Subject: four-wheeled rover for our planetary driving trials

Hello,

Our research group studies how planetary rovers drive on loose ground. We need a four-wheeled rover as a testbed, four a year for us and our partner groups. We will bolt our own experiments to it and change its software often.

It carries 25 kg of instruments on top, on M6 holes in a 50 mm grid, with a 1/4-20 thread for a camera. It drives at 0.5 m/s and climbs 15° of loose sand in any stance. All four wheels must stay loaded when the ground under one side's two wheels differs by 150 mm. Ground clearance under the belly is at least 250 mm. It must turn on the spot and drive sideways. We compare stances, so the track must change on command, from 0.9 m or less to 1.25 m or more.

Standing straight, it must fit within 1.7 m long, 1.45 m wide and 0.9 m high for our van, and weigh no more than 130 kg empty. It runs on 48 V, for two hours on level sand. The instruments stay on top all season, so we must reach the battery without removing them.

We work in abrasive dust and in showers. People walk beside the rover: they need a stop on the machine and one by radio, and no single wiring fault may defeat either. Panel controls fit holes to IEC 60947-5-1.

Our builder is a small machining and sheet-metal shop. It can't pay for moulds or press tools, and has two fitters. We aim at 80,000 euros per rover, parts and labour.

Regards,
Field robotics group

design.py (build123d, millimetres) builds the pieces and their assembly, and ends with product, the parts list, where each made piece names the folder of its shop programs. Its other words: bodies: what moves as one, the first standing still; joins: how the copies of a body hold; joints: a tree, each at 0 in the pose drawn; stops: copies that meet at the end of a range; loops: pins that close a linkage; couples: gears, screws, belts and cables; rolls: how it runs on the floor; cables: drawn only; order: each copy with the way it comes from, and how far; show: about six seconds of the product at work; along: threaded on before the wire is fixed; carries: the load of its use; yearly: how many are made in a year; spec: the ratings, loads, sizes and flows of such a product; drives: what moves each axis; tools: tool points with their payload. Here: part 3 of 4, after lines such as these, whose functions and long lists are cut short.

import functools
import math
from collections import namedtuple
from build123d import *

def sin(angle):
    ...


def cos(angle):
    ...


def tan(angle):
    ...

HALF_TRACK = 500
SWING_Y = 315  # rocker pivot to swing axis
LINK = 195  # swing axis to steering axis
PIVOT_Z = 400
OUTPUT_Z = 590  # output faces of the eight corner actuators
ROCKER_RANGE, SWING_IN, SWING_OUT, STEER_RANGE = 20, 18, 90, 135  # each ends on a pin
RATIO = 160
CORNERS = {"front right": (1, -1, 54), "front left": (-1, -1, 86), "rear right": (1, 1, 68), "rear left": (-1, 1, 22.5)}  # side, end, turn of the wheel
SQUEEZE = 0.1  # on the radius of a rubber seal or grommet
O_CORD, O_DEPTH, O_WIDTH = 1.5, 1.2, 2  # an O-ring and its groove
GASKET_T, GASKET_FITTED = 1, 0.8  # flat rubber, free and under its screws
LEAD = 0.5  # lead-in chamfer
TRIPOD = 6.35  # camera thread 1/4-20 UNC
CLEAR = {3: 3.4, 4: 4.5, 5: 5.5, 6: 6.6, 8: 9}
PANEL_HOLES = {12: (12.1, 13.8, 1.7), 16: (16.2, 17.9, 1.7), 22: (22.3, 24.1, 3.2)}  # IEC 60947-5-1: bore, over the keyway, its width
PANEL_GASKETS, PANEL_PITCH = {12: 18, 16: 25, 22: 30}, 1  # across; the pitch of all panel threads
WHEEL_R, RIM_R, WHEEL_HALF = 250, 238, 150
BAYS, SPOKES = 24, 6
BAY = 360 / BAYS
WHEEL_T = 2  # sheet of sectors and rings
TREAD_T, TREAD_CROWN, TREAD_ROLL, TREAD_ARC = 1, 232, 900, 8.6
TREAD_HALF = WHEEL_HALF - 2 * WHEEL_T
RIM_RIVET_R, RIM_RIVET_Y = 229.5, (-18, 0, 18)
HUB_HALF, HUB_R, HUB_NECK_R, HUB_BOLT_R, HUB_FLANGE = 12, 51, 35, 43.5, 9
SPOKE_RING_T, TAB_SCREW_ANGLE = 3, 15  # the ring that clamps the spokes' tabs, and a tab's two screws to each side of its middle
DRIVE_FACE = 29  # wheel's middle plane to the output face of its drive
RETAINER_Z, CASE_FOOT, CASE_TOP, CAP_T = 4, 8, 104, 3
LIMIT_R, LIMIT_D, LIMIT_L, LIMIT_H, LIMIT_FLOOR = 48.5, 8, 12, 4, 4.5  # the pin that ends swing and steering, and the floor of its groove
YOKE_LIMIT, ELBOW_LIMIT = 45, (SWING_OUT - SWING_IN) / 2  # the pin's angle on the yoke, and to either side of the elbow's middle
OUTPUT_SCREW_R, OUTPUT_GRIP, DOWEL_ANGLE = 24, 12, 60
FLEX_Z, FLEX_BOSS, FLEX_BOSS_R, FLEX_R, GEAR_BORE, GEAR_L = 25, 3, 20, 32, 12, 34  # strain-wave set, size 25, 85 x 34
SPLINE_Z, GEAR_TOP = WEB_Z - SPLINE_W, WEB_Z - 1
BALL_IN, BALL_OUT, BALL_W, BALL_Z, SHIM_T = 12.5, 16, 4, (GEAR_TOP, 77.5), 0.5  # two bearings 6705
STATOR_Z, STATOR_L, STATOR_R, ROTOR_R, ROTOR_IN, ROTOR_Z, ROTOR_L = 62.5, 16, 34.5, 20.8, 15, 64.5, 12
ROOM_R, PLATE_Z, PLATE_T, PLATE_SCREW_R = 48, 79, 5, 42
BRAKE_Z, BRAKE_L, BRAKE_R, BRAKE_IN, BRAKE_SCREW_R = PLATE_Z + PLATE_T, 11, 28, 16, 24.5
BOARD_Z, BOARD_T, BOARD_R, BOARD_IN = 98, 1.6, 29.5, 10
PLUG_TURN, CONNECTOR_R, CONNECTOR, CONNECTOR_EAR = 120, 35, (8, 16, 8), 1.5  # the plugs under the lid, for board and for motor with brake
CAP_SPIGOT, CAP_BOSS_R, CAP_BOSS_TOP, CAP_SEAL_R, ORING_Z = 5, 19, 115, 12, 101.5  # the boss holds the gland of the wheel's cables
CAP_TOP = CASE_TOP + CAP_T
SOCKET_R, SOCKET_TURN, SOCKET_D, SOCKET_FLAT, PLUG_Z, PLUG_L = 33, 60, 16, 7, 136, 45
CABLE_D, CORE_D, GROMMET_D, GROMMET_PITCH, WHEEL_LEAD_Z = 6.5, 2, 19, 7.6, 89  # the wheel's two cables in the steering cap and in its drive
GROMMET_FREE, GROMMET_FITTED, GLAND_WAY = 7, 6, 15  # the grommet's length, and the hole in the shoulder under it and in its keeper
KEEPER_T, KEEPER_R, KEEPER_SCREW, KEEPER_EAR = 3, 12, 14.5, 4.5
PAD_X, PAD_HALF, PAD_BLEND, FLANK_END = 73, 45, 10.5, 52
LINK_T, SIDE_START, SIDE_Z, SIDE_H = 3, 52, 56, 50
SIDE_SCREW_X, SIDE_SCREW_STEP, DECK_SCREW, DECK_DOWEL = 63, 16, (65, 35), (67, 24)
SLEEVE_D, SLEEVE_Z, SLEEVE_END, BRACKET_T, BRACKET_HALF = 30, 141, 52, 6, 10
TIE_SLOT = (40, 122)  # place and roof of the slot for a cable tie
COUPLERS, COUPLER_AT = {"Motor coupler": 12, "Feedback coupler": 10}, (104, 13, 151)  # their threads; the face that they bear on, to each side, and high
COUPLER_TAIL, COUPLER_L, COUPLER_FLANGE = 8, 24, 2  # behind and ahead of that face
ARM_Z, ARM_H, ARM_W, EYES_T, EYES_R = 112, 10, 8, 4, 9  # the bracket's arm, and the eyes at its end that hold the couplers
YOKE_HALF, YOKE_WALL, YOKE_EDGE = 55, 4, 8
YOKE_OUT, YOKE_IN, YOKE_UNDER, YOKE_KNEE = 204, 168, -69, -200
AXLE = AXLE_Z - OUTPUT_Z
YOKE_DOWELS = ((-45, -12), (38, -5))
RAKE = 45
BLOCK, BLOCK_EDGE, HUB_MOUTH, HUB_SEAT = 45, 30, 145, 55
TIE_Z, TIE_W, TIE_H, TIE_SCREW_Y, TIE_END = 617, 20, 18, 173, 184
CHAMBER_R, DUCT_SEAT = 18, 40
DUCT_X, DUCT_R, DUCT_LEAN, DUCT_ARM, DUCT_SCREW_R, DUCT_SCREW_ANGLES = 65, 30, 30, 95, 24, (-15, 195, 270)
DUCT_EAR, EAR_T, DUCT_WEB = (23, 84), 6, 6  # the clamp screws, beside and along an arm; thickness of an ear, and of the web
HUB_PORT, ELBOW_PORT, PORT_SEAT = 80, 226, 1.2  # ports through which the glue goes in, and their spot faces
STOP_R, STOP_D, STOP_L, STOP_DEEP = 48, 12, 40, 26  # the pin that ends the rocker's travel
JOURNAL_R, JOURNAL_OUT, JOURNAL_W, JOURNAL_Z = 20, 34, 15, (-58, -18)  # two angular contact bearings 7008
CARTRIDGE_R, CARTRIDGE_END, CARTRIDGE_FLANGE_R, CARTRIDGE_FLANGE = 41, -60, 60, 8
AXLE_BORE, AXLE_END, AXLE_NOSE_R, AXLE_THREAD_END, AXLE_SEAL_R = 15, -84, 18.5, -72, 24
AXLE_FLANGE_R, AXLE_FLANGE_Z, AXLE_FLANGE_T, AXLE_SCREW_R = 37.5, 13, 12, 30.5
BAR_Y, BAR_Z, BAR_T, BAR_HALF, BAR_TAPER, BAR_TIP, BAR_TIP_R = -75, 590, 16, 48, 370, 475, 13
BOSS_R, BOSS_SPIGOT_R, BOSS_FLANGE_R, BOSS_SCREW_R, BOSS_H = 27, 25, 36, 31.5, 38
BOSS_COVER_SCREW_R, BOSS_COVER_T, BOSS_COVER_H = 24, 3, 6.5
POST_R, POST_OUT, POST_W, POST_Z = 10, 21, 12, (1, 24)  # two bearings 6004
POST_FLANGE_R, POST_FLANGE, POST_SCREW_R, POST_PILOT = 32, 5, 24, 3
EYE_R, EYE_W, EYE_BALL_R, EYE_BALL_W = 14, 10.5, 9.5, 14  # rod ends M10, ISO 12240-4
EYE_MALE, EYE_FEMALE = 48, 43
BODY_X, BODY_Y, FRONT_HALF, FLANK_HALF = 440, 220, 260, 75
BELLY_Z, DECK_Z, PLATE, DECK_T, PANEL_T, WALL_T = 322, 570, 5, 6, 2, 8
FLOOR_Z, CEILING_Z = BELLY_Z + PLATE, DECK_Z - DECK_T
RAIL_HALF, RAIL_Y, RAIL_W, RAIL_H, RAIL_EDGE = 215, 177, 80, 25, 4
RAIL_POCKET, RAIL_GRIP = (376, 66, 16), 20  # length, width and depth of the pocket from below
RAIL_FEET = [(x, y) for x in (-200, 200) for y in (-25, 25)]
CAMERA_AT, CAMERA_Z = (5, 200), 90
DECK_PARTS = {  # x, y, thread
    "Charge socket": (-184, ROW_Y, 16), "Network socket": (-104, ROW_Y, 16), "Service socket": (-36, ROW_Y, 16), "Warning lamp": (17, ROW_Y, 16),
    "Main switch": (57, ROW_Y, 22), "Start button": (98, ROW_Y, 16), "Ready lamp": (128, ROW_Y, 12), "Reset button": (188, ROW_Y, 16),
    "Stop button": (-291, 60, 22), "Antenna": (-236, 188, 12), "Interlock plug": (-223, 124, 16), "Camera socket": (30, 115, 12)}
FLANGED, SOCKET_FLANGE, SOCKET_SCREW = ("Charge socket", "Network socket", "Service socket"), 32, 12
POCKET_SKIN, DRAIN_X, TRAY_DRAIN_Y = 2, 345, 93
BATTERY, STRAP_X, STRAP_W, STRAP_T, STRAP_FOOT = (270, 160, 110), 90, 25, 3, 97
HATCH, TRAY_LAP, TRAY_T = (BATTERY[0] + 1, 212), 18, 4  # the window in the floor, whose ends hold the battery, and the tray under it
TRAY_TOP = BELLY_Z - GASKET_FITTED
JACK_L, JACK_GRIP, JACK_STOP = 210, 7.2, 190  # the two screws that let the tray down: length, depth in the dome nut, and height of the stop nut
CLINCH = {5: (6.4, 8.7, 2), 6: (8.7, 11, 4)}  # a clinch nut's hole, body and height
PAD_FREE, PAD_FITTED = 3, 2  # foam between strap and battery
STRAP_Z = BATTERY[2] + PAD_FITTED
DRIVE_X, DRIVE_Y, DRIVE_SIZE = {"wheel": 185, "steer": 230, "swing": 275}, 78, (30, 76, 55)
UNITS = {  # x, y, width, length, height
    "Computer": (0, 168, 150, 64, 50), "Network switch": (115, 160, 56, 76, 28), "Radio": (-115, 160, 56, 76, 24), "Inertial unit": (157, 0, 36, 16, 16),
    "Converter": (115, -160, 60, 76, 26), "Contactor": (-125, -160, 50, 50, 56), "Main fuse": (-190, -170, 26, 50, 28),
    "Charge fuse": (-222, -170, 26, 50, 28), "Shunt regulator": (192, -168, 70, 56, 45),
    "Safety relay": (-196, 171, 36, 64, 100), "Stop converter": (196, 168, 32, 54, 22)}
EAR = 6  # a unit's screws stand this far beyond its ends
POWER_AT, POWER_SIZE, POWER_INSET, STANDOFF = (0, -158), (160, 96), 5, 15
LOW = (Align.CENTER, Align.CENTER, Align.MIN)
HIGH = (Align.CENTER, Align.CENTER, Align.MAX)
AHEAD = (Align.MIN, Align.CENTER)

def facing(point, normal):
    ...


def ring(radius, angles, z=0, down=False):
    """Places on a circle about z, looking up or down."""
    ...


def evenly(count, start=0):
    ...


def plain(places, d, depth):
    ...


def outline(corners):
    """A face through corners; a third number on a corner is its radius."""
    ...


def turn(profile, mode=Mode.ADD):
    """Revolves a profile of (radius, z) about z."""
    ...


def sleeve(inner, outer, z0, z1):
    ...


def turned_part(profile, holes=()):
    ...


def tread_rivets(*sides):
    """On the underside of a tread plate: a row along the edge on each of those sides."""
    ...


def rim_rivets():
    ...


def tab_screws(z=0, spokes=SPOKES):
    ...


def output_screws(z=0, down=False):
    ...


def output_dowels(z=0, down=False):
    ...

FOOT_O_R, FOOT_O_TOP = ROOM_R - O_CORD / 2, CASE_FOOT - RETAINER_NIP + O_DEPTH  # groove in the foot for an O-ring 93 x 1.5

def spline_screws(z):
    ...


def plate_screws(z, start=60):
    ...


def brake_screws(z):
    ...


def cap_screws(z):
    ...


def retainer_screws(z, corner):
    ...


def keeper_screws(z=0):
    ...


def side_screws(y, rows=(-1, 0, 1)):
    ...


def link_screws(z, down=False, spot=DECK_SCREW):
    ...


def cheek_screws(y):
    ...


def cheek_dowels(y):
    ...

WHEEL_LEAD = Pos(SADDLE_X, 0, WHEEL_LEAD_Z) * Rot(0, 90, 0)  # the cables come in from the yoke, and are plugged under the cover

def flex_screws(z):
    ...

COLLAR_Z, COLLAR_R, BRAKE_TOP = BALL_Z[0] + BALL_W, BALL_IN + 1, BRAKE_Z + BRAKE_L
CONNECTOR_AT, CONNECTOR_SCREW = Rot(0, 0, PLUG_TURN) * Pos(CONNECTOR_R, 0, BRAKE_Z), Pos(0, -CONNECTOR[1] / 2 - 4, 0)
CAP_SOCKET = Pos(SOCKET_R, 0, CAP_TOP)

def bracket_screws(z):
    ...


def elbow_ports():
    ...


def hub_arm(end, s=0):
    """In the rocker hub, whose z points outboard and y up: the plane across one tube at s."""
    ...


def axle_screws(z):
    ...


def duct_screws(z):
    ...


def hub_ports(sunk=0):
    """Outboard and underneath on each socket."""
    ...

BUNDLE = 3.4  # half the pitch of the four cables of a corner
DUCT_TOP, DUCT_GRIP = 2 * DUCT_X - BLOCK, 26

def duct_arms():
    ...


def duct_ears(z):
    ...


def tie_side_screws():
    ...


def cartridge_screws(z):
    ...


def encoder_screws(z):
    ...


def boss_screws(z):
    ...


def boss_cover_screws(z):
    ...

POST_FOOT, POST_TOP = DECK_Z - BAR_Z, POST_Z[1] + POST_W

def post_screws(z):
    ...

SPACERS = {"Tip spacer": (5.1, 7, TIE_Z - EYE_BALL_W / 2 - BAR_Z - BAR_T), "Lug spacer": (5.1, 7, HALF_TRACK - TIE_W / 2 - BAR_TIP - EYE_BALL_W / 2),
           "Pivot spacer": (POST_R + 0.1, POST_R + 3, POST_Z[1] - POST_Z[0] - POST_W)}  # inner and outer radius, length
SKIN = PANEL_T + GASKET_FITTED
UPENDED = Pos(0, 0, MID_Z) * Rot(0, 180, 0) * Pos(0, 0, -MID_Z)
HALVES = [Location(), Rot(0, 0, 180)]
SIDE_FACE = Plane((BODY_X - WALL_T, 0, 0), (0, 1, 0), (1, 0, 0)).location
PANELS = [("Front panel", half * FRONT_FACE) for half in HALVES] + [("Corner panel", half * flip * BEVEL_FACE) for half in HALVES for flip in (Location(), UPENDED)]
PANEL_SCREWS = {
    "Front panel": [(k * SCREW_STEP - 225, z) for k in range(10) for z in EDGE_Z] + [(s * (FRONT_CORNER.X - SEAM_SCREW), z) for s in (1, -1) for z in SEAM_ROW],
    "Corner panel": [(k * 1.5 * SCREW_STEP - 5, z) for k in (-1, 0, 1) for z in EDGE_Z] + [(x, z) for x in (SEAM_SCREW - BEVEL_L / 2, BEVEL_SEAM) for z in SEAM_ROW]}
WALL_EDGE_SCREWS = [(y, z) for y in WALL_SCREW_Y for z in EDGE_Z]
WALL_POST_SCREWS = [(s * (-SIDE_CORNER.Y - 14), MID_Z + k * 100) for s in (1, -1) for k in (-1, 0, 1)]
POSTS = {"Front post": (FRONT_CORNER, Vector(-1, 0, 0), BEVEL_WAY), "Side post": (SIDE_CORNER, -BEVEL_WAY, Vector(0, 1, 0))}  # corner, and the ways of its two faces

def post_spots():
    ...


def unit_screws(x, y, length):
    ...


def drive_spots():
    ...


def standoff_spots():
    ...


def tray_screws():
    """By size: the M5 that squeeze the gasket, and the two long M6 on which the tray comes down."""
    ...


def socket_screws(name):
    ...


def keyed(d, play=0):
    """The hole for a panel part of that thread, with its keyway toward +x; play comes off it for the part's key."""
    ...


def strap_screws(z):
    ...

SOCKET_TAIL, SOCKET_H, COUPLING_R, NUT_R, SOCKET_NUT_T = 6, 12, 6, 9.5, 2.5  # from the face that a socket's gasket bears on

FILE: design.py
def make_drain():
    """Lets condensate out of the body and evens its pressure"""
    with BuildPart() as drain:
        with BuildSketch():
            RegularPolygon(8, 6, major_radius=False)
        extrude(amount=-5)
        turn(sleeve(0, 6, 0, TRAY_T))
        turn(sleeve(0, 3, -3, TRAY_T), Mode.SUBTRACT)
    return drain.part


def make_clinch_nut(d):
    hole, body, height = CLINCH[d]
    return turned_part([(d / 2, -0.9), (hole / 2, -0.9), (hole / 2, 0), (body / 2, 0), (body / 2, height), (d / 2, height)])


def make_jack_screw():
    """A threaded rod M6"""
    return turned_part([(0, -JACK_L), (3, -JACK_L, 0.6), (3, 0), (0, 0)])


def make_dome_nut():
    """A jack screw's head: it is run home on the rod's end with high-strength threadlocker"""
    with BuildPart() as nut:
        with BuildSketch():
            RegularPolygon(5, 6, major_radius=False)
        extrude(amount=4.8)
        revolve(Plane.XZ * outline([(0, 0), (4.75, 0), (4.75, 12, 4.5), (0, 12)]), Axis.Z)
        Cylinder(3, JACK_GRIP, align=LOW, mode=Mode.SUBTRACT)
    return nut.part


def make_stop_nut():
    """A self-locking nut M6"""
    with BuildPart() as nut:
        with BuildSketch():
            RegularPolygon(5, 6, major_radius=False)
            Circle(3, mode=Mode.SUBTRACT)
        extrude(amount=5.2)
        turn([(3, 5.2), (4.7, 5.2), (4, 7), (3, 7)])
    return nut.part


def make_set_screw():
    with BuildPart() as screw:
        turn([(0, -10), (2, -10, LEAD), (2, 0), (0, 0)])
        with BuildSketch():
            RegularPolygon(1, 6, major_radius=False)
        extrude(amount=-3, mode=Mode.SUBTRACT)
    return screw.part


def make_sleeve_grommet():
    r, out = SLEEVE_D / 2, SLEEVE_D / 2 + 0.5 + 3 * SQUEEZE
    return turned_part([(r - 0.5, DUCT_ARM - 18), (out, DUCT_ARM - 18), (out, DUCT_ARM), (r + 3, DUCT_ARM), (r + 3, DUCT_ARM + 3, 1), (r - 0.5, DUCT_ARM + 3)])


def make_battery_pad():
    """As it is free; the strap squeezes it by a third"""
    with BuildPart() as pad:
        with Locations((0, 0, STRAP_Z)):
            Box(STRAP_W, BATTERY[1] - 10, PAD_FREE, align=HIGH)
    return pad.part


def make_cable_tie():
    (x, low), half, top = TIE_SLOT, SLEEVE_D / 2 + 3, SLEEVE_Z + SLEEVE_D / 2 + 1
    band = lambda t: Plane.YZ.offset(x) * outline([(-half - t, low - t), (half + t, low - t), (half + t, top + t, half - 1 + t), (-half - t, top + t, half - 1 + t)])
    with BuildPart() as tie:
        extrude(band(1.2), 2.4, both=True)
        extrude(band(0), 2.4, both=True, mode=Mode.SUBTRACT)
        with Locations((x, 0, top + 1)):
            Box(7, 6, 4.5, align=LOW)
    return tie.part


def make_sleeve_tie():
    """Keeps the wrapped sleeve shut."""
    r = SLEEVE_D / 2
    with BuildPart() as tie:
        turn(sleeve(r, r + 1.2, -2.4, 2.4))
        with Locations((r + 2.7, 0, 0)):
            Box(4.5, 6, 7)
    return tie.part


LOCK_NUT_T = 11


def make_lock_nut():
    with BuildPart() as nut:
        turn([(JOURNAL_R, -LOCK_NUT_T), (29, -LOCK_NUT_T), (29, -3), (24, 0), (JOURNAL_R, 0)])
        with PolarLocations(29, 4):
            Box(5, 6, 2 * LOCK_NUT_T, mode=Mode.SUBTRACT)
    return nut.part


ENCODER_RING_R = AXLE_NOSE_R + 10
ENCODER_CLAMP = facing((0, ENCODER_RING_R, (AXLE_END + 2 + AXLE_THREAD_END) / 2), (0, 1, 0))


def make_rocker_encoder_ring():
    """A set screw holds it, so that it comes off ahead of the lock nut."""
    return turned_part(sleeve(AXLE_NOSE_R, ENCODER_RING_R, AXLE_END + 2, AXLE_THREAD_END), plain([ENCODER_CLAMP], 4, ENCODER_RING_R - AXLE_NOSE_R + 1))


def make_rocker_encoder():
    """A window in its rim lets the key through to the ring's set screw."""
    return turned_part([(AXLE_NOSE_R + 1, AXLE_END - 3), (33, AXLE_END - 3), (33, CARTRIDGE_END - 3), (CARTRIDGE_R, CARTRIDGE_END - 3), (CARTRIDGE_R, CARTRIDGE_END), (30.5, CARTRIDGE_END),
                        (30.5, AXLE_END + 1.95), (AXLE_NOSE_R + 1, AXLE_END + 1.95)], plain(encoder_screws(CARTRIDGE_END - 3), CLEAR[3], 3) + plain([ENCODER_CLAMP * Pos(0, 0, 5)], 6, 5))


def make_rod_end(female):
    """The eye lies about z; the shank points along x."""
    with BuildPart() as end:
        Cylinder(EYE_R, EYE_W)
        with Locations(Pos(EYE_R - 3.5, 0, 0) * Rot(0, 90, 0)):
            Cylinder(5, (EYE_FEMALE if female else EYE_MALE) - EYE_R + 3.5, align=LOW)
        if female:
            with Locations(Pos(EYE_R + 4, 0, 0) * Rot(0, 90, 0)):
                Cylinder(7.5, EYE_FEMALE - EYE_R - 4, align=LOW)
            with Locations(Pos(EYE_FEMALE, 0, 0) * Rot(0, 90, 0)):
                Cylinder(5, 20, align=HIGH, mode=Mode.SUBTRACT)
        Sphere(EYE_BALL_R + 0.03, mode=Mode.SUBTRACT)
    return end.part


def make_rod_ball():
    with BuildPart() as ball:
        Sphere(EYE_BALL_R)
        Box(30, 30, EYE_BALL_W - 0.02, mode=Mode.INTERSECT)
        Cylinder(5.02, 30, mode=Mode.SUBTRACT)
    return ball.part


def make_nut(d, across, height):
    with BuildPart() as nut:
        with BuildSketch():
            RegularPolygon(across / 2, 6, major_radius=False)
            Circle(d / 2, mode=Mode.SUBTRACT)
        extrude(amount=height)
    return nut.part


PLUG_H = 8

PORTS = {"Servo drive": (2, 4, 15, 18), "Computer": (6, 2, 22, 30), "Network switch": (2, 2, 26, 40), "Radio": (2, 2, 26, 40), "Inertial unit": (1, 1, 0, 0),
         "Converter": (2, 2, 30, 44), "Contactor": (2, 2, 24, 24), "Main fuse": (1, 2, 0, 32), "Charge fuse": (1, 2, 0, 32), "Shunt regulator": (1, 1, 0, 0),
         "Safety relay": (2, 4, 18, 16), "Stop converter": (1, 2, 0, 32), "Battery": (3, 1, 40, 0)}  # plugs on top: columns, rows and their pitches


def ports(name):
    columns, rows, dx, dy = PORTS[name]
    return [((c - (columns - 1) / 2) * dx, (r - (rows - 1) / 2) * dy) for r in range(rows) for c in range(columns)]


def unit_size(name):
    return DRIVE_SIZE if name == "Servo drive" else BATTERY if name == "Battery" else UNITS[name][2:]


def make_unit(name):
    """A cased unit with its plugs on top, and an ear for a screw at each end"""
    width, length, height = unit_size(name)
    with BuildPart() as unit:
        Box(width, length, height, align=LOW)
        fillet(unit.edges().filter_by(Axis.X if name == "Battery" else Axis.Z), 3)
        with Locations(*[(x, y, height) for x, y in ports(name)]):
            Box(10, 12, PLUG_H, align=LOW)
        if name != "Battery":
            with BuildSketch():
                RectangleRounded(min(width - 8, 40), length + 4 * EAR - 2, 3)
                with Locations(*unit_screws(0, 0, length)):
                    Circle(CLEAR[4] / 2, mode=Mode.SUBTRACT)
            extrude(amount=3)
    return unit.part


DECK_SHAPES = {  # above the deck, from the rim of the thread to the middle of the top
    "Charge socket": [(12, 0), (12, 16, 1), (8, 16), (8, 12), (0, 12)],
    "Network socket": [(12, 0), (12, 11, 2), (0, 11)],
    "Service socket": [(13, 0), (13, 9, 2), (0, 9)],
    "Warning lamp": [(14, 0), (14, 11), (12.5, 11), (12, 19), (9, 24), (4, 26), (0, 26)],
    "Start button": [(13, 0), (13, 12, 2), (9, 12), (9, 14, 1), (0, 14)],
    "Ready lamp": [(9, 0), (9, 4), (6, 4), (5, 10), (0, 11)],
    "Reset button": [(14, 0), (14, 3), (10, 5), (10, 13, 2), (0, 13)],
    "Stop button": [(15, 0), (15, 9, 1), (9, 9), (9, 28), (20, 31), (20, 38), (14, 43), (0, 45)],
    "Antenna": [(11, 0), (11, 5), (8, 5), (8, 40), (5, 48), (4, 226, 1), (0, 226)],
    "Interlock plug": [(15, 0), (15, 4), (10, 4), (10, 26, 2), (0, 26)],
    "Camera socket": [(10, 0), (10, 3), (8, 3), (8, 18, 2), (0, 18)]}
DECK_TAIL, DECK_NECK, KEY_L, KEY_PLAY = 24, 12, 5, 0.2  # how far each reaches down from its gasket, with its thread and with its key
SWITCH_BLOCK, SWITCH_STUD_X = (44, 44, 48), 12  # the isolator's body under the deck, and its two terminals
SWITCH_TOP, SWITCH_FOOT, BEZEL_H, KNOB_TOP, SPINDLE = -DECK_T - GASKET_FITTED, -DECK_T - GASKET_FITTED - SWITCH_BLOCK[2], 9, 21, (3, 1.5, 19)  # spindle: radius, flat, top


def socket_flange():
    with BuildSketch(mode=Mode.PRIVATE) as flange:
        RectangleRounded(SOCKET_FLANGE, SOCKET_FLANGE, 3)
        with GridLocations(2 * SOCKET_SCREW, 2 * SOCKET_SCREW, 2, 2):
            Circle(CLEAR[3] / 2, mode=Mode.SUBTRACT)
    return flange.sketch.face()


def make_deck_part(name):
    """From the face that bears on its gasket. A flange with four screws holds it, or a key and a nut."""
    d = DECK_PARTS[name][2]
    hold, depth = (socket_flange(), 3) if name in FLANGED else (keyed(d, KEY_PLAY), -KEY_L)
    with BuildPart() as part:
        turn([(0, -DECK_TAIL), (d / 2 - 1.5, -DECK_TAIL), (d / 2 - 1.5, -DECK_NECK), (d / 2, -DECK_NECK), (d / 2, 0), *DECK_SHAPES[name]])
        extrude(hold, depth, (0, 0, 1))
    return part.part


def make_panel_gasket(d):
    """As it is free; the nut squeezes it by a fifth"""
    hole = keyed(d)
    with BuildPart() as gasket:
        Cylinder(PANEL_GASKETS[d] / 2, GASKET_T, align=LOW)
        extrude(hole, GASKET_T, (0, 0, 1), mode=Mode.SUBTRACT)
    return gasket.part


def make_socket_gasket():
    """As it is free; the flange squeezes it by a fifth"""
    flange = socket_flange()
    with BuildPart() as gasket:
        extrude(flange, GASKET_T, (0, 0, 1))
        Cylinder(PANEL_HOLES[16][0] / 2, GASKET_T, align=LOW, mode=Mode.SUBTRACT)
    return gasket.part


def switch_spindle():
    radius, flat, _ = SPINDLE
    with BuildSketch(Plane.XY.offset(BEZEL_H), mode=Mode.PRIVATE) as spindle:
        Circle(radius)
        with Locations((flat, 0)):
            Rectangle(2 * radius, 2 * radius, align=AHEAD, mode=Mode.SUBTRACT)
    return spindle.sketch.face()


def make_main_switch():
    """The battery's isolator, from the deck's top. It comes from below, and its keyed neck ends in a flatted spindle"""
    d, spindle = DECK_PARTS["Main switch"][2], switch_spindle()
    key = Pos(0, 0, SWITCH_TOP) * keyed(d, KEY_PLAY)
    with BuildPart() as switch:
        with BuildSketch(Plane.XY.offset(SWITCH_FOOT)):
            RectangleRounded(*SWITCH_BLOCK[:2], 4)
        extrude(amount=SWITCH_BLOCK[2])
        with Locations(*[(s * SWITCH_STUD_X, 0, SWITCH_FOOT) for s in (1, -1)]):
            Box(10, 12, PLUG_H, align=HIGH)
        turn(sleeve(0, d / 2, SWITCH_TOP, BEZEL_H))
        extrude(key, KEY_L, (0, 0, 1))
        extrude(spindle, SPINDLE[2] - BEZEL_H, (0, 0, 1))
    return switch.part


def make_switch_bezel():
    """The ring nut that draws the isolator up against its gasket."""
    d = DECK_PARTS["Main switch"][2]
    with BuildPart() as bezel:
        turn([(d / 2, 0), (PANEL_GASKETS[d] / 2, 0), (PANEL_GASKETS[d] / 2, BEZEL_H, LEAD), (d / 2, BEZEL_H)])
        with Locations((0, 0, BEZEL_H)):
            Box(2, 2 * PANEL_GASKETS[d], 1.5, align=HIGH, mode=Mode.SUBTRACT)
    return bezel.part


def make_switch_knob():
    spindle, skirt = switch_spindle(), BEZEL_H + 0.5
    with BuildPart() as knob:
        turn([(0, skirt), (11, skirt), (11, 12), (15, 12), (15, KNOB_TOP, 1), (0, KNOB_TOP)])
        extrude(spindle, SPINDLE[2] - BEZEL_H, (0, 0, 1), mode=Mode.SUBTRACT)
    return knob.part


def make_camera_mount():
    """A clamped ball head on a stud, with two knobs."""
    with BuildPart() as mount:
        turn([(0, -8), (TRIPOD / 2, -8), (TRIPOD / 2, 0), (22, 0), (22, 5, 1), (18, 5), (18, 26), (15, 28), (15, 54, 3), (7, 54), (7, CAMERA_Z - 26), (12, CAMERA_Z - 24),
              (12, CAMERA_Z - 19), (TRIPOD / 2, CAMERA_Z - 19), (TRIPOD / 2, CAMERA_Z - 13), (0, CAMERA_Z - 13)])
        with Locations(Pos(0, 0, 40) * Rot(0, -90, 0)):
            Cylinder(6, 26, align=LOW)
            with Locations((0, 0, 24)):
                Cylinder(15, 18, align=LOW)
        with Locations(Pos(-4, 0, CAMERA_Z - 32) * Rot(0, -50, 0)):
            Cylinder(6, 40, align=LOW)
            with Locations((0, 0, 36)):
                Cylinder(14, 18, align=LOW)
    return mount.part


CAMERA_L = 76


def make_camera():
    """Looks along -x; its lead leaves the tail."""
    with BuildPart() as camera:
        with BuildSketch(Plane.YZ.offset(-8)):
            RectangleRounded(40, 38, 11)
        extrude(amount=CAMERA_L - 18)
        with Locations(Pos(CAMERA_L - 26, 0, 0) * Rot(0, 90, 0)):
            Cone(17, 9, 16, align=LOW)
        with Locations(Pos(-8, 0, 3) * Rot(0, -90, 0)):
            Cylinder(12, 6, align=LOW)
        with Locations((0, 0, -19)):
            Cylinder(TRIPOD / 2, 8, align=LOW, mode=Mode.SUBTRACT)
    return camera.part


# ================================================================ where every copy sits, and the order of assembly
places, bodies, joins, joints, couples, drives, loops, stops, groups, cables, tyres = {}, {"body": []}, [], [], [], [], [], [], [], [], []
elbows, sockets = {}, {}
UP, DOWN = (0, 0, 1), (0, 0, -1)
FLIP = Rot(180, 0, 0)


def point(at, *local):
    return [round(v, 3) for v in (at * Pos(*local or (0, 0, 0))).position]


def direction(at, local=UP):
    return [round(v, 5) + 0.0 for v in ((at * Pos(*local)).position - at.position).normalized()]


class Bench:
    """A sub-assembly: it places copies, and notes the way that each comes from."""

    def __init__(self, name):
        self.name, self.steps = name, []

    def put(self, body, pieces, at, way=UP, travel=30, **words):
        """One step. pieces: a name, or {name: body} for the parts of one unit; at: a place, or several that look the same way."""
        spots, names = at if isinstance(at, list) else [at], []
        for piece, owner in (pieces if isinstance(pieces, dict) else {pieces: body}).items():
            for spot in spots:
                places.setdefault(piece, []).append(spot)
                names.append(f"{piece}-{len(places[piece])}")
                bodies.setdefault(owner, []).append(names[-1])
        self.steps.append({"put": names, **(words or {"from": direction(spots[0], way), "travel": travel})})
        return names if len(names) > 1 else names[0]

    def screws(self, body, piece, frame, spots):
        return self.put(body, piece, [frame * spot for spot in spots], UP, int(piece.rpartition("x")[2]) + 5)

    def take(self, bench, at, way=UP, travel=60):
        groups.append({"group": bench.name, "steps": bench.steps})
        self.steps.append({"put": ["@" + bench.name], "from": direction(at, way), "travel": travel})


def join(kind, host, *guests):
    joins.extend([guest, host, kind] for guest in guests)


def course(corners, radius):
    """The way along straight runs between corners, bent round each; a corner is a body (None where the lead hangs free), a point, and its own radius if it has one."""
    points = [Vector(corner[1]) for corner in corners]
    ways = [(b - a).normalized() for a, b in zip(points, points[1:])]
    turns = [0, *(tan(a.get_angle(b) / 2) for a, b in zip(ways, ways[1:])), 0]
    fits = [0.96 * (b - a).length / max(p + q, 1e-6) for a, b, p, q in zip(points, points[1:], turns, turns[1:])]
    through = [(corners[0][0], points[0], ways[0])]
    for k in range(1, len(points) - 1):
        bend = min((*corners[k], radius)[2], fits[k - 1], fits[k])
        back, mean = bend * turns[k], (ways[k - 1] + ways[k]).normalized()
        entry, leave = (points[k] - ways[k - 1] * back, ways[k - 1]), (points[k] + ways[k] * back, ways[k])
        if turns[k] > 0.3:
            marks = [entry, (points[k] + (ways[k] - ways[k - 1]).normalized() * (math.hypot(bend, back) - bend), mean), leave]
        else:
            marks = [entry, leave] if turns[k] > 0.01 else [(points[k], mean)]
        through += [(corners[k][0], *mark) for mark in marks]
    return [*through, (corners[-1][0], points[-1], ways[-1])]


def route(d, finish, corners, radius=None):
    through = [mark for mark in course(corners, radius or 6 * d) if mark[0]]
    cables.append({"d": d, "finish": finish, "through": [[body, [round(v, 2) for v in p], [round(v, 3) for v in way]] for body, p, way in through]})


def along(body, at, *spots):
    return [(body, point(at, *spot)) for spot in spots]


def arc(radius, z, start, end):
    """Points about z, for a lead that goes round the brake."""
    count = round(abs(end - start) / 30)
    return [(radius * cos(a), radius * sin(a), z) for a in (start + (end - start) * k / count for k in range(count + 1))]


def inner_leads(case, core, corner):
    """Under the lid, each to a plug; those from the cap's socket are long enough to lay the cap aside. The cores of each are drawn as one"""
    width, length, height = CONNECTOR
    plug = lambda s, beyond: point(CONNECTOR_AT, 0, s * (length / 2 + beyond), height - 2.5)
    high, low, edge = BOARD_Z + BOARD_T + 1.5, BRAKE_Z + height - 2, Rot(0, 0, PLUG_TURN)
    winding = [(CONNECTOR_R - 2, 0, STATOR_Z + STATOR_L), *arc(CONNECTOR_R - 1, low, 0, PLUG_TURN - 45), plug(-1, 6), plug(-1, 0)]
    brake = [(BRAKE_R * cos(70), BRAKE_R * sin(70), low), point(CONNECTOR_AT, -2.5, -length / 2 - 9, height - 1), point(CONNECTOR_AT, -2.5, -length / 2, height - 1)]
    if corner:
        tail = CAP_TOP - SOCKET_TAIL
        power, signal = [(SOCKET_R + 2, -2, tail), (SOCKET_R + 2, -2, low)], [(SOCKET_R + 4, 3, tail), (SOCKET_R + 4, 3, BRAKE_TOP)]
    else:
        power, signal = ([(ROOM_R - 3, s * GROMMET_PITCH / 2, WHEEL_LEAD_Z), (CONNECTOR_R + 2, s * GROMMET_PITCH / 2, WHEEL_LEAD_Z + 2)] for s in (-1, 1))
    power += [*arc(CONNECTOR_R + 1, low + 1, -30, PLUG_TURN - 315), plug(1, 6), plug(1, 0)]
    signal += [*arc(ROOM_R - 8, BRAKE_TOP, 30, PLUG_TURN - 30), point(edge, ROOM_R - 8, 0, high), point(edge, BOARD_R - 1.5, 0, high)]
    for d, spots in ((3, winding), (1.5, brake), (3, power), (1.5, signal)):
        route(d, "red plastic", along(case, core, *spots))


def actuator(name, at, case, out, kind, out_turn=0, span=None):
    """Builds one axis. at: its output face; case and out: the bodies of its housing and its output; kind: swing, steer or wheel. Gives the unit and its retainer."""
    corner, rotor = kind != "wheel", f"{name} rotor"
    twist, groove = {"swing": (-SOCKET_TURN, 180), "steer": (SOCKET_TURN, out_turn + YOKE_LIMIT), "wheel": (0, 0)}[kind]
    core, driven = at * Rot(0, 0, twist), at * Rot(0, 0, out_turn)
    balls = {"Rotor bearing inner": rotor, "Rotor bearing outer": case}

    spindle = Bench(f"{name} spindle")
    shaft = spindle.put(rotor, "Rotor shaft", at)
    magnets = spindle.put(rotor, "Rotor", at)
    lower, upper = (spindle.put(None, balls, at * Pos(0, 0, z), way) for z, way in zip(BALL_Z, (DOWN, UP)))
    join("glue", shaft, magnets)
    join("press", shaft, lower[0], upper[0])
    if not corner:
        join("press", shaft, spindle.put(rotor, "Shaft cap", at, DOWN, 15))  # with the sealed bearings, it keeps the gear's grease from brake and board

    output = Bench(f"{name} output")
    flange = output.put(out, "Output flange", driven)
    clocking = [driven * spot * Rot(0, 0, -DOWEL_ANGLE) for spot in output_dowels(5, True)]  # the pilot centres, so the pin is relieved toward it
    join("press", flange, output.put(out, "Diamond pin 5x10", clocking, UP, 10))
    output.put(None, {"Output bearing inner": out, "Output bearing outer": case}, at)
    output.put(out, "Bearing clamp", driven)
    flexspline = output.put(out, "Flexspline", driven)
    output.put(out, "Cap screw M6x12", [driven * spot for spot in flex_screws(FLEX_Z + FLEX_BOSS)], UP, 50)
    if corner:
        tube = output.put(out, "Cable tube", at)
        join("glue", flange, tube)
    else:
        join("press", flange, output.put(out, "Bore cap", at, DOWN, 15), output.put(out, "Wear sleeve", at, DOWN, 15))  # the thin sleeve is drawn as stretched on

    gland = Bench(f"{name} retainer")
    holder = gland.put(case, {"swing": "Swing retainer", "steer": "Corner retainer", "wheel": "Wheel retainer"}[kind], at * Rot(0, 0, groove))
    join("press", holder, gland.put(case, "Output seal" if corner else "Wheel seal", at, DOWN, 10))

    lid = Bench(f"{name} lid")
    cap = lid.put(case, "Cap" if corner else "Drive cover", core)
    lid.put(case, "Lid O ring", at * Pos(0, 0, ORING_Z), in_place="opened")
    if corner:
        join("press", cap, lid.put(case, "Tube seal", at, DOWN, 10))
        sockets.setdefault(case, {})[lid.put(case, "Actuator socket", core * CAP_SOCKET)] = core * CAP_SOCKET * Rot(0, 0, -twist)
        lid.put(case, "Socket nut", core * CAP_SOCKET, DOWN, 10)

    unit = Bench(name)
    housing = unit.put(case, "Corner housing" if corner else "Wheel housing", at)
    if corner:
        for z, down in ((CASE_TOP, False), (CASE_FOOT, True)):
            join("press", housing, *unit.put(case, "Dowel 5x10", [at * spot * Pos(0, 0, LINK_T - 10) for spot in link_screws(z, down, DECK_DOWEL)], UP, 10))
    stator = unit.put(case, "Stator", core, UP, 60)
    join("glue", housing, stator)
    unit.take(spindle, at, UP, 80)
    unit.put(case, "Bearing shim", at)  # chosen to leave the rotor 0.05 of end float
    unit.put(case, "End plate", core, UP, 40)
    unit.screws(case, "Cap screw M4x12", core, plate_screws(BRAKE_Z))
    unit.put(case, "Circular spline", at, DOWN, 60)
    unit.put(case, "Cap screw M4x16", [at * spot for spot in spline_screws(SPLINE_Z)], UP, 60)
    # No press goes through the bearings: an anvil backs the shaft's bare upper end for the wave generator, then its lower end for brake hub and ring.
    generator = unit.put(rotor, "Wave generator", at, DOWN, 60)
    hub, _ = unit.put(None, {"Brake hub": rotor, "Brake": case}, core)
    join("press", shaft, generator, hub, unit.put(rotor, "Rotor ring", at))
    unit.put(case, "Lead connector", core * CONNECTOR_AT)
    unit.put(case, "Button screw M3x5", core * CONNECTOR_AT * CONNECTOR_SCREW * Pos(0, 0, CONNECTOR_EAR))
    unit.put(case, "Board spacer", [core * spot for spot in brake_screws(BRAKE_TOP)])
    unit.put(case, "Encoder board", core * Pos(0, 0, BOARD_Z))
    unit.screws(case, "Cap screw M3x20", core, brake_screws(BOARD_Z + BOARD_T))
    unit.take(output, at, DOWN, 120)
    unit.put(case, "Retainer O ring", at * Pos(0, 0, FOOT_O_TOP - O_DEPTH / 2), DOWN, 15)
    unit.take(gland, at, DOWN, 25)
    unit.screws(case, "Cap screw M3x10", at, retainer_screws(RETAINER_Z, corner))
    if corner:
        join("press", tube, unit.put(out, "Output ring", at))  # a puller takes it off by its steel back; its zero is then taught again at the stop
    else:
        cable_gland(unit, case, housing, at * WHEEL_LEAD)  # shut on the leads as they hang from the yoke; their slack is drawn up through the cap, whose gland is shut last
    close(unit, lid, case, at, cap, kind)
    inner_leads(case, core, corner)

    axis = [1, 0, 0] if kind == "wheel" else [0, 0, 1]
    rated, peak, speed = {"swing": (60, 150, 15), "steer": (50, 120, 30), "wheel": (50, 150, 114)}[kind]  # each drive's current limit holds its peak
    on, moves = (out, case) if kind == "swing" else (case, out)
    joints.append({"name": name, "type": "hinge", "on": on, "moves": moves, "at": point(at), "axis": axis, **({"range": span} if span else {})})
    joints.append({"name": rotor, "type": "hinge", "on": case, "moves": rotor, "at": point(at, 0, 0, STATOR_Z), "axis": axis})
    couples.append({"follows": rotor, "drive": name, "ratio": RATIO if kind == "swing" else -RATIO, "between": [generator, flexspline], "unit": True})
    drives.append({"joint": name, "by": [stator, magnets], "rated": rated, "peak": peak, "speed": speed, "brake": True})
    return unit, holder


def cable_gland(unit, case, host, seat, turn=0):
    """turn: of the pair of cables, from the line of the keeper's screws."""
    join("press", host, unit.put(case, "Grommet", seat * Pos(0, 0, -GROMMET_FITTED) * Rot(0, 0, turn)))
    unit.put(case, "Cable keeper", seat)
    unit.screws(case, "Button screw M3x8", seat, keeper_screws(KEEPER_T))


def coupler_frames(swing):
    x, y, z = COUPLER_AT
    return {name: swing * Pos(x, s * y, z) * Rot(0, 90, 0) for name, s in zip(COUPLERS, (-1, 1))}


def close(unit, lid, case, at, cap, kind):
    """An actuator's lid, and what sits on it."""
    unit.take(lid, at, UP, 20)
    if kind == "steer":
        cable_gland(unit, case, cap, at * Pos(0, 0, CAP_BOSS_TOP) * Rot(0, 0, SOCKET_TURN), -SOCKET_TURN)
    if kind == "swing":
        join("press", cap, unit.put(case, "Blind grommet", at * Pos(0, 0, CAP_BOSS_TOP)))
    unit.screws(case, "Cap screw M3x10", at, [spot for spot in cap_screws(CAP_TOP) if kind != "swing" or abs(spot.position.X) < 1])


def sleeve_end(bench, link, at):
    """The bracket reaches over the link's top plate, so it goes on after it, with the swing cap's last four screws; the two plugs follow."""
    bracket = bench.put(link, "Sleeve bracket", at)
    bench.screws(link, "Cap screw M3x16", at, bracket_screws(CAP_TOP + BRACKET_T))
    for name, eye in coupler_frames(at).items():
        bench.put(link, name, eye, DOWN, COUPLER_L + 2)
        bench.put(link, f"Panel nut M{COUPLERS[name]}", eye * Pos(0, 0, EYES_T), UP, COUPLER_L)
    bench.put(link, "Sleeve boot", at * Pos(0, 0, SLEEVE_Z) * Rot(0, 90, 0), (-1, 0, 0))
    join("tie", bracket, bench.put(link, "Cable tie", at, in_place="tied"))
    for socket, spot in sockets[link].items():
        join("press", socket, bench.put(link, "Angled plug", spot))  # a key clocks the plug, and its coupling nut holds it


def wheel(name, at):
    """at: the wheel's middle, z inboard, x through the middle of a spoke. Each piece is riveted as it goes on, and the drum while both its ends are open."""
    bench, plates, grousers = Bench(f"{name} rim"), [], []
    radial = lambda a: at * Rot(0, 0, a) * Rot(0, 90, 0)

    def rivet(a, side):
        join("stake", plates[-1], *bench.put(name, "Tread rivet", [radial(a) * spot * Pos(0, 0, TREAD_T) for spot in tread_rivets(side)], UP, 10))

    grousers.append(bench.put(name, "Grouser", radial(-BAY / 2)))
    for a in evenly(BAYS):
        plates.append(bench.put(name, "Tread plate", radial(a)))
        rivet(a, -1)
        if len(grousers) < BAYS:
            grousers.append(bench.put(name, "Grouser", radial(a + BAY / 2), DOWN))
        rivet(a, 1)
    tyres.append([name, *grousers])

    for face, way in ((at, 1), (at * FLIP, -1)):
        def rim(mine):
            spots = {k: spot for k, spot in enumerate(rim_rivets()) if mine(round(math.degrees(math.atan2(spot.position.Y, spot.position.X)), 3))}
            for k, copy in zip(spots, bench.put(name, "Rim rivet", [face * spot * Pos(0, 0, WHEEL_HALF) for spot in spots.values()], UP, 10)):
                join("stake", plates[way * (k // len(RIM_RIVET_Y))], copy)

        bench.put(name, "Rim ring", face * Pos(0, 0, TREAD_HALF), UP, 10)
        for a in evenly(SPOKES):
            bench.put(name, "Spoke sector", face * Rot(0, 0, a) * Pos(0, 0, WHEEL_HALF - WHEEL_T), UP, 150)
            rim(lambda angle: abs((angle - a + 180) % 360 - 180) < 180 / SPOKES)
        rim(lambda angle: angle % (360 / SPOKES) == 180 / SPOKES)
        if way > 0:
            hub = bench.put(name, "Wheel hub", at, DOWN, 200)
        bench.put(name, "Spoke ring", face * Pos(0, 0, HUB_HALF + WHEEL_T), UP, 150)
        bench.screws(name, "Button screw M5x14", face, tab_screws(HUB_HALF + WHEEL_T + SPOKE_RING_T))
    join("press", hub, bench.put(name, "Flinger", at, UP, 150))
    return bench


def corner_frames(corner):
    """The swing output, x toward the steering axis; and the steering output, x inboard."""
    i, j, _ = CORNERS[corner]
    return Pos(i * HALF_TRACK, j * SWING_Y, OUTPUT_Z) * Rot(0, 0, 90 * j), Pos(i * HALF_TRACK, j * (SWING_Y + LINK), OUTPUT_Z) * Rot(0, 0, 90 + 90 * i)


DRAPE = {  # the sleeve's straight rise, knees and crown, and the top of the blue loop; each sleeve has 450 or more between duct and boot, for the outward swing
    "front right": (138, [(125, 192, 160), (82, 192, 284)], 236, 172), "front left": (185, [(90, 85, 280)], 213, 184),
    "rear right": (200, [(62, 88, 335)], 260, 166), "rear left": (195, [(50, 90, 245)], 150, 160)}
SLEEVE_TIES = {"front right": (6, 9), "front left": (4, 5), "rear right": (2, 4), "rear left": (5, 6)}  # at which points of its course; none lies on the crown, where the cables must slide as it flexes


def hub_spot(corner, x, y, z):
    """From the middle of the rocker's hub: outboard, toward the corner, up."""
    i, j, _ = CORNERS[corner]
    return Vector(i * (HALF_TRACK + x), j * y, PIVOT_Z + z)


def duct_spot(corner, s):
    return hub_spot(corner, DUCT_X, 2 * BUNDLE + s * sin(DUCT_LEAN), s * cos(DUCT_LEAN))


def sleeve_corners(corner):
    """From the duct's mouth, in an arch, to the bracket. From the swing axis on it turns with the link; the crown hangs free, and takes up the swing."""
    arm, link, top = f"{corner.split()[1]} rocker", f"{corner} link", OUTPUT_Z + SLEEVE_Z - PIVOT_Z
    straight, knees, crown, _ = DRAPE[corner]
    spots = [(arm, duct_spot(corner, DUCT_ARM - 20)), (arm, duct_spot(corner, straight)), *[(arm, hub_spot(corner, *knee)) for knee in knees],
             (None, hub_spot(corner, 0, crown, top)), *[(link, hub_spot(corner, 0, SWING_Y + y, top)) for y in (0, SLEEVE_END)]]
    return [(body, spot, 4 * SLEEVE_D) for body, spot in spots]


def leg(rover, corner, rocker):
    """Link, yoke and wheel of one corner, from the elbow out."""
    i, j, spin = CORNERS[corner]
    link, yoke, tyre = f"{corner} link", f"{corner} yoke", f"{corner} wheel"
    swing, head = corner_frames(corner)
    steer, middle = swing * Pos(LINK, 0, 0) * Rot(0, 0, 180), swing * Pos(LINK / 2, 0, 0)
    out = -i * j  # the way that the link turns outboard
    spans = {"swing": sorted((-out * SWING_IN, out * SWING_OUT)), "steer": [-STEER_RANGE, STEER_RANGE]}
    limit = lambda at, angle: at * ring(LIMIT_R, [angle], LIMIT_H - LIMIT_L)[0]

    bench = Bench(link)
    unit, swing_stop = actuator(f"{corner} swing", swing, link, rocker, "swing", span=spans["swing"])
    bench.take(unit, swing)
    for z, way, head_z in ((CASE_FOOT - LINK_T, DOWN, CASE_FOOT - LINK_T), (CASE_TOP, UP, CAP_TOP)):
        bench.put(link, "Link deck", middle * Pos(0, 0, z), way, 10)
        bench.screws(link, "Button screw M5x10", swing, link_screws(head_z, way == DOWN))
        if way == DOWN:
            unit, steer_stop = actuator(f"{corner} steer", steer, link, yoke, "steer", 90 * out, spans["steer"])
            bench.take(unit, steer, UP, 120)
        bench.screws(link, "Button screw M5x10", steer, link_screws(head_z, way == DOWN))
    bench.put(link, "Link side", middle * Rot(0, 0, 90 + 90 * out) * Pos(0, -PAD_HALF, SIDE_Z) * Rot(90, 0, 0))
    for end, s in ((swing, out), (steer, -out)):  # the plate is outboard; short screws shut the spare holes
        bench.screws(link, "Button screw M5x12", end, side_screws(s * (PAD_HALF + LINK_T)))
        bench.screws(link, "Button screw M5x6", end, side_screws(s * PAD_HALF, (-2, 2)))
        bench.screws(link, "Button screw M5x6", end, side_screws(-s * PAD_HALF, range(-2, 3)))
    sleeve_end(bench, link, swing)
    swing_pin = rover.put(rocker, "Dowel 8x12", limit(swing, 180 + out * ELBOW_LIMIT), UP, 15)
    join("press", elbows[i, j], swing_pin)
    rover.take(bench, swing)
    rover.screws(rocker, "Cap screw M6x20", swing, output_screws(-OUTPUT_GRIP, True))
    for k in SLEEVE_TIES[corner]:
        body, spot, way = course(sleeve_corners(corner), 4 * SLEEVE_D)[k]
        rover.put(body, "Sleeve tie", Plane(spot, way.cross(Vector(0, 0, 1)).cross(way), way).location, in_place="tied")

    bench = Bench(yoke)
    left = bench.put(yoke, "Yoke left", head)
    steer_pin = bench.put(yoke, "Dowel 8x12", limit(head, YOKE_LIMIT), UP, 15)
    first, second = (Vector(x, 4, z) for x, z in YOKE_DOWELS)  # the round dowel locates the right shell, and the diamond pin is relieved toward it
    seam = [bench.put(yoke, pin, head * Plane(spot, second - first, (0, -1, 0)).location, UP, 10) for pin, spot in (("Dowel 3x8", first), ("Diamond pin 3x8", second))]
    join("press", left, steer_pin, *seam)
    bench.put(yoke, "Cable bush", head, (0, -1, 0))
    right = bench.put(yoke, "Yoke right", head, (0, -1, 0))
    join("glue", left, right)  # the glue is in the lap, which closes the section against twist; the halves meet metal to metal
    rover.take(bench, head, DOWN, 30)
    rover.put(yoke, "Cap screw M6x20", [head * spot for spot in output_screws(-OUTPUT_GRIP, True)], UP, 90)
    for spot in output_screws():
        x, y, _ = spot.position
        join("press", left if y > 0 else right, rover.put(yoke, "Access plug", head * Pos(x, y, max(YOKE_UNDER + 5, YOKE_UNDER + 7 - 0.55 * x)), DOWN, 20))
    for axis, pair in (("swing", [swing_pin, swing_stop]), ("steer", [steer_pin, steer_stop])):
        stops.extend({"joint": f"{corner} {axis}", "at": angle, "between": pair} for angle in spans[axis])

    axle = head * Plane((0, 0, AXLE), (0, 0, 1), (1, 0, 0)).location
    roll, drive = i * (90 - spin), axle * Pos(0, 0, DRIVE_FACE)
    rover.take(actuator(tyre, drive, yoke, tyre, "wheel", roll)[0], head, DOWN, 40)
    housing = f"Wheel housing-{len(places['Wheel housing'])}"
    for y in (YOKE_HALF, -YOKE_HALF):
        join("press", housing, *rover.put(yoke, "Pull dowel", [drive * spot * Pos(0, 0, -12) for spot in cheek_dowels(y)], UP, 15))
        rover.screws(yoke, "Button screw M5x12", drive, cheek_screws(y))
    hub = axle * Rot(0, 0, roll)
    rover.take(wheel(tyre, hub), axle, DOWN, 400)
    rover.screws(tyre, "Cap screw M6x20", hub, output_screws(DRIVE_FACE - OUTPUT_GRIP, True))


def pivot_frames(i):
    """On the rocker's axis, z outboard and y up: at the body's side, and in the middle of the hub."""
    wall = Plane((i * BODY_X, 0, PIVOT_Z), (0, i, 0), (i, 0, 0)).location
    return wall, wall * Pos(0, 0, HALF_TRACK - BODY_X)


def rocker(rover, side, i):
    name = f"{side} rocker"
    wall, centre = pivot_frames(i)
    races = {"Rocker bearing inner": name, "Rocker bearing outer": "body"}

    bench = Bench(f"{side} cartridge")
    cartridge = bench.put("body", "Pivot cartridge", wall)
    for z, way in zip(JOURNAL_Z, (DOWN, UP)):
        join("press", cartridge, bench.put(None, races, wall * Pos(0, 0, z), way, 40)[1])
    join("press", cartridge, bench.put("body", "Rocker seal", wall))
    rover.take(bench, wall, UP, 80)
    rover.screws("body", "Button screw M6x16", wall, cartridge_screws(CARTRIDGE_FLANGE))

    bench = Bench(name)
    hub = bench.put(name, "Rocker hub", centre)
    pin = bench.put(name, "Stop pin", centre * Pos(0, STOP_R, STOP_DEEP - STOP_L - BLOCK), DOWN)
    join("press", hub, pin)  # the body's wall, 1 beyond its tip, keeps it in; m6 in H7 with retaining compound, drawn at its nominal size
    shaft = bench.put(name, "Rocker shaft", wall, DOWN)
    bench.screws(name, "Cap screw M6x20", wall, axle_screws(AXLE_FLANGE_Z + 6.5))
    for j in (1, -1):
        tube = bench.put(name, "Rocker tube", centre * hub_arm(i * j, HUB_SEAT).location, UP, 100)
        swing = Pos(i * HALF_TRACK, j * SWING_Y, OUTPUT_Z) * Rot(0, 0, 90 * j)
        elbows[i, j] = bench.put(name, "Elbow", swing, (cos(RAKE), 0, sin(RAKE)), 60)
        join("glue", tube, hub, elbows[i, j])
        for spot in elbow_ports():
            bench.screws(name, "Button screw M3x5", swing, [spot])
    for spot in hub_ports(PORT_SEAT):
        bench.screws(name, "Button screw M4x4", centre, [spot])
    tie = Pos(i * HALF_TRACK, 0, TIE_Z) * Rot(0, 0, 90 - 90 * i)
    bench.put(name, "Tie bar", tie)
    bench.screws(name, "Button screw M6x25", tie, [Pos(0, j * TIE_SCREW_Y, TIE_H / 2) for j in (1, -1)])
    bench.screws(name, "Button screw M4x8", tie, tie_side_screws())
    clamp = Bench(f"{side} duct")
    duct = clamp.put(name, "Cable duct", centre)
    join("press", duct, *(clamp.put(name, "Sleeve grommet", centre * arm.location) for arm in duct_arms()))
    clamp.screws(name, "Button screw M4x16", centre, duct_ears(EAR_T))
    clamp.put(name, "Nut M4", [centre * spot * FLIP for spot in duct_ears(-EAR_T)], UP, 25)
    bench.take(clamp, centre, UP, 30)
    bench.put(name, "Cap screw M4x35", [centre * spot for spot in duct_screws(DUCT_SEAT + DUCT_GRIP)], UP, 60)
    rover.take(bench, wall, UP, 120)
    rover.put(name, "Lock nut", wall * Pos(0, 0, JOURNAL_Z[0]), DOWN)
    rover.put(None, {"Rocker encoder ring": name, "Rocker encoder": "body"}, wall, DOWN)
    rover.put(name, "Set screw", wall * ENCODER_CLAMP, UP, 20)
    rover.put("body", "Cap screw M3x10", [wall * spot for spot in encoder_screws(CARTRIDGE_END - 3)], UP, 80)
    join("press", shaft, rover.put(name, "Bore gland", wall, DOWN, 20))
    joints.append({"name": name, "type": "hinge", "on": "body", "moves": name, "at": point(wall), "axis": [1, 0, 0], "range": [-ROCKER_RANGE, ROCKER_RANGE], "holds_by": "load"})
    stops.extend({"joint": name, "at": s * ROCKER_RANGE, "between": [pin, cartridge]} for s in (1, -1))

def differential(rover):
    at = Pos(0, BAR_Y, BAR_Z)
    rover.put("body", "Pivot post", at)
    rover.screws("body", "Button screw M5x10", at, post_screws(POST_FOOT + POST_FLANGE))
    bench = Bench("differential")
    bench.put("bar", "Differential bar", at)
    boss = bench.put("bar", "Pivot boss", at)
    bench.screws("bar", "Button screw M4x12", at, boss_screws(BAR_T + 3))
    races = {"Pivot bearing inner": "body", "Pivot bearing outer": "bar"}
    join("press", boss, bench.put(None, races, at * Pos(0, 0, POST_Z[0]), DOWN)[1])
    bench.put("body", "Pivot spacer", at * Pos(0, 0, POST_Z[0] + POST_W))
    join("press", boss, bench.put(None, races, at * Pos(0, 0, POST_Z[1]))[1])
    rover.take(bench, at)
    rover.put("body", "Pivot washer", at * Pos(0, 0, POST_TOP))
    rover.screws("body", "Button screw M8x16", at, [Pos(0, 0, POST_TOP + 2)])
    rover.put("bar", "Pivot cover", at)
    rover.screws("bar", "Button screw M3x8", at, boss_cover_screws(BOSS_H + BOSS_COVER_T))
    joints.append({"name": "differential", "type": "hinge", "on": "body", "moves": "bar", "at": point(at), "axis": [0, 0, 1], "range": [-9, 9], "holds_by": "load"})
    for side, i in SIDES.items():
        rod, arm = f"{side} rod", f"{side} rocker"
        tip = Plane((i * BAR_TIP, BAR_Y, TIE_Z), (0, 1, 0), UP).location
        lug = Plane((i * BAR_TIP, 0, TIE_Z), (0, -1, 0), (-i, 0, 0)).location
        bench = Bench(rod)
        bench.put(None, {"Male rod end": rod, "Male rod ball": "bar"}, tip)
        bench.put(rod, "Jam nut", tip * Pos(-BAR_Y - EYE_FEMALE - 5, 0, 0) * Rot(0, 90, 0))
        bench.put(None, {"Female rod end": rod, "Female rod ball": arm}, lug, (-1, 0, 0))
        for body, piece, eye in (("bar", "Tip spacer", tip), (arm, "Lug spacer", lug)):
            rover.put(body, piece, eye * Pos(0, 0, -EYE_BALL_W / 2 - SPACERS[piece][2]))
        rover.take(bench, tip, UP, 40)
        rover.screws("bar", "Cap screw M10x30", tip, [Pos(0, 0, EYE_BALL_W / 2)])
        rover.screws(arm, "Cap screw M10x35", lug, [Pos(0, 0, EYE_BALL_W / 2)])
        joints.append({"name": rod, "type": "ball", "on": "bar", "moves": rod, "at": point(tip), "axis": [0, 1, 0], "range": [-13, 13], "holds_by": "load"})
        loops.append({"between": [rod, arm], "at": point(lug), "axis": [1, 0, 0], "type": "ball"})


def drive_frame(corner, axis):
    return Pos(*drive_spots()[corner, axis], FLOOR_Z) * Rot(0, 0, 90 - 90 * CORNERS[corner][1])


SIDES = {"right": 1, "left": -1}
CAMERA_FOOT = Pos(*CAMERA_AT, DECK_Z + RAIL_H)


def deck_with_controls():
    bench = Bench("deck")
    bench.put("body", "Deck", Location())
    for name, (x, y, d) in DECK_PARTS.items():
        top = Pos(x, y, DECK_Z)
        if name != "Main switch":
            bench.put("body", "Socket gasket" if name in FLANGED else f"Panel gasket M{d}", top)
            bench.put("body", name, top * Pos(0, 0, GASKET_FITTED))
        if name in FLANGED:
            bench.screws("body", "Button screw M3x10", Location(), [Pos(*spot, DECK_Z + GASKET_FITTED + 3) for spot in socket_screws(name)])
        elif name != "Main switch":
            bench.put("body", f"Panel nut M{d}", Pos(x, y, CEILING_Z) * FLIP)
    x, y, d = DECK_PARTS["Main switch"]
    top = Pos(x, y, DECK_Z)
    bench.put("body", f"Panel gasket M{d}", Pos(x, y, CEILING_Z) * FLIP)
    switch = bench.put("body", "Main switch", top, DOWN)
    bench.put("body", "Switch bezel", top)
    join("press", switch, bench.put("body", "Switch knob", top))
    return bench


def whole():
    rover, here = Bench("rover"), Location()
    floor = rover.put("body", "Floor", here)
    power = Pos(*POWER_AT, BELLY_Z)
    join("press", floor, *rover.put("body", "Standoff", [power * Pos(*spot) for spot in standoff_spots()], DOWN))  # they are clinched
    for name, spots in zip(("Clinch nut", "Jack nut"), tray_screws().values()):
        join("press", floor, *rover.put("body", name, [Pos(*spot, FLOOR_Z) for spot in spots], UP, 10))
    rover.put("body", "Drain", [Pos(s * DRAIN_X, 0, BELLY_Z) for s in (1, -1)], DOWN, 10)
    for name in POSTS:  # posts, side walls and cartridges are bedded on flange sealant
        rover.put("body", name, [half * flip for half in HALVES for flip in (here, UPENDED)])
    rover.screws("body", "Button screw M5x12", here, [facing((*spot, BELLY_Z), DOWN) for spot in post_spots()])
    rover.put("body", "Power board", power * Pos(0, 0, STANDOFF))
    rover.screws("body", "Button screw M3x8", power, [Pos(*spot, STANDOFF + BOARD_T) for spot in standoff_spots()])
    for half in HALVES:
        rover.put("body", "Side wall", half * SIDE_FACE)
        rover.screws("body", "Button screw M4x14", half * SIDE_FACE, [Pos(*spot, WALL_T) for spot in WALL_POST_SCREWS])
    for side, i in SIDES.items():
        rocker(rover, side, i)
    rover.put("body", "Servo drive", [drive_frame(*key) for key in drive_spots()])
    for name, (x, y, *_) in UNITS.items():
        rover.put("body", name, Pos(x, y, FLOOR_Z))
    feet = [spot for x, y, _, length, _ in UNITS.values() for spot in unit_screws(x, y, length)] + [spot for x, y in drive_spots().values() for spot in unit_screws(x, y, DRIVE_SIZE[1])]
    rover.screws("body", "Button screw M4x8", here, [Pos(*spot, FLOOR_Z + 3) for spot in feet])
    rover.take(deck_with_controls(), here, UP, 100)
    rover.screws("body", "Button screw M5x14", here, [Pos(*spot, DECK_Z) for spot in post_spots()])
    for half in HALVES:
        rover.screws("body", "Button screw M3x16", half * SIDE_FACE, [Pos(*spot, WALL_T) for spot in WALL_EDGE_SCREWS])
    rail = Pos(0, RAIL_Y, DECK_Z)
    rover.put("body", "Payload rail", rail)
    rover.screws("body", "Cap screw M5x25", rail, [Pos(*spot, RAIL_GRIP) for spot in RAIL_FEET])
    rover.put("body", "Camera mount", CAMERA_FOOT)
    rover.put("body", "Camera", CAMERA_FOOT * Pos(0, 0, CAMERA_Z))
    pack, tray_top = Bench("battery pack"), Pos(0, 0, TRAY_TOP)
    pack.put("body", "Battery tray", tray_top * Pos(0, 0, -TRAY_T))
    pack.put("body", "Drain", [tray_top * Pos(0, s * TRAY_DRAIN_Y, -TRAY_T) for s in (1, -1)], DOWN, 10)
    pack.put("body", "Tray gasket", tray_top)
    pack.put("body", "Battery", tray_top)
    for side, i in SIDES.items():
        bench, at = Bench(f"{side} strap"), tray_top * Pos(i * STRAP_X, 0)
        join("glue", bench.put("body", "Battery strap", at), bench.put("body", "Battery pad", at, DOWN, 120))
        pack.take(bench, at, UP, 120)
    pack.screws("body", "Button screw M4x8", tray_top, strap_screws(STRAP_T))
    rover.take(pack, here, DOWN, 140)
    jacks = [tray_top * Pos(*spot, -TRAY_T) for spot in tray_screws()[6]]
    rover.put("body", "Jack screw", [spot * FLIP * Pos(0, 0, JACK_GRIP) for spot in jacks], UP, JACK_L + 5)
    rover.put("body", "Dome nut", [spot * FLIP for spot in jacks], UP, 15)
    rover.put("body", "Stop nut", [spot * Pos(0, 0, JACK_STOP) for spot in jacks], UP, 20)
    rover.screws("body", "Button screw M5x14", tray_top, [facing((*spot, -TRAY_T), DOWN) for spot in tray_screws()[5]])
    for name, face in PANELS:
        rover.put("body", name.replace("panel", "gasket"), face, UP, 10)
        rover.put("body", name, face * Pos(0, 0, GASKET_FITTED), UP, 10)
        rover.screws("body", "Button screw M3x8", face, [Pos(*spot, SKIN) for spot in PANEL_SCREWS[name]])
    differential(rover)
    for corner in CORNERS:
        leg(rover, corner, f"{corner.split()[1]} rocker")
    return [*groups, *rover.steps]


order = whole()


# ================================================================ harness: a lead of several cores is drawn as one
def port(name, k, at=None):
    at = at or (Pos(*UNITS[name][:2], FLOOR_Z) if name in UNITS else Pos(0, 0, TRAY_TOP))
    return Vector(point(at, *ports(name)[k], unit_size(name)[2] + PLUG_H))


def drive_port(corner, axis, k):
    """0 motor, brake and thermistor, 1 feedback, 2 and 3 power in and on, 4 and 5 bus in and on, 6 and 7 safe off in and on."""
    return port("Servo drive", k, drive_frame(corner, axis))


TERMINAL_H = 11
POWER_PLUGS = {  # on the power board
    "battery plus": (-64, 14), "battery minus": (-64, -30), "contactor in": (-64, -6), "contactor out": (-42, -26), "shunt": (36, -39),
    "front left": (-42, 34), "rear left": (-16, 34), "rear right": (10, 34), "front right": (36, 34), "converter": (66, -10), "stop converter": (66, 20)}


def board_port(name):
    return Vector(*POWER_AT, BELLY_Z + STANDOFF + BOARD_T + TERMINAL_H) + Vector(*POWER_PLUGS[name])


def deck_port(name, dx=0):
    foot = SWITCH_FOOT - PLUG_H if name == "Main switch" else GASKET_FITTED - DECK_TAIL
    return Vector(*DECK_PARTS[name][:2], DECK_Z + foot) + Vector(dx, 0, 0)


def lead(d, finish, start, end, height=None):
    """Inside the body: up from one plug, across at a height, and into the next."""
    height = height or max(start.Z, end.Z) + 5 * d
    route(d, finish, [("body", p) for p in (start, (start.X, start.Y, height), (end.X, end.Y, height), end)], 4.5 * d)


def beside(points, across, a, b):
    """The line that runs a and b beside a bundle's middle; across is where a points at the start."""
    ways = [(q - p).normalized() for p, q in zip(points, points[1:])]
    offset, line = across * a + ways[0].cross(across) * b, []
    for p, before, after in zip(points, ways[:1] + ways, ways + ways[-1:]):
        mitre = (before + after).normalized()
        line.append(p + offset - before * (offset.dot(mitre) / before.dot(mitre)))
        offset -= mitre * (2 * offset.dot(mitre))
    return line


BLUE = "#5f86b8 plastic"
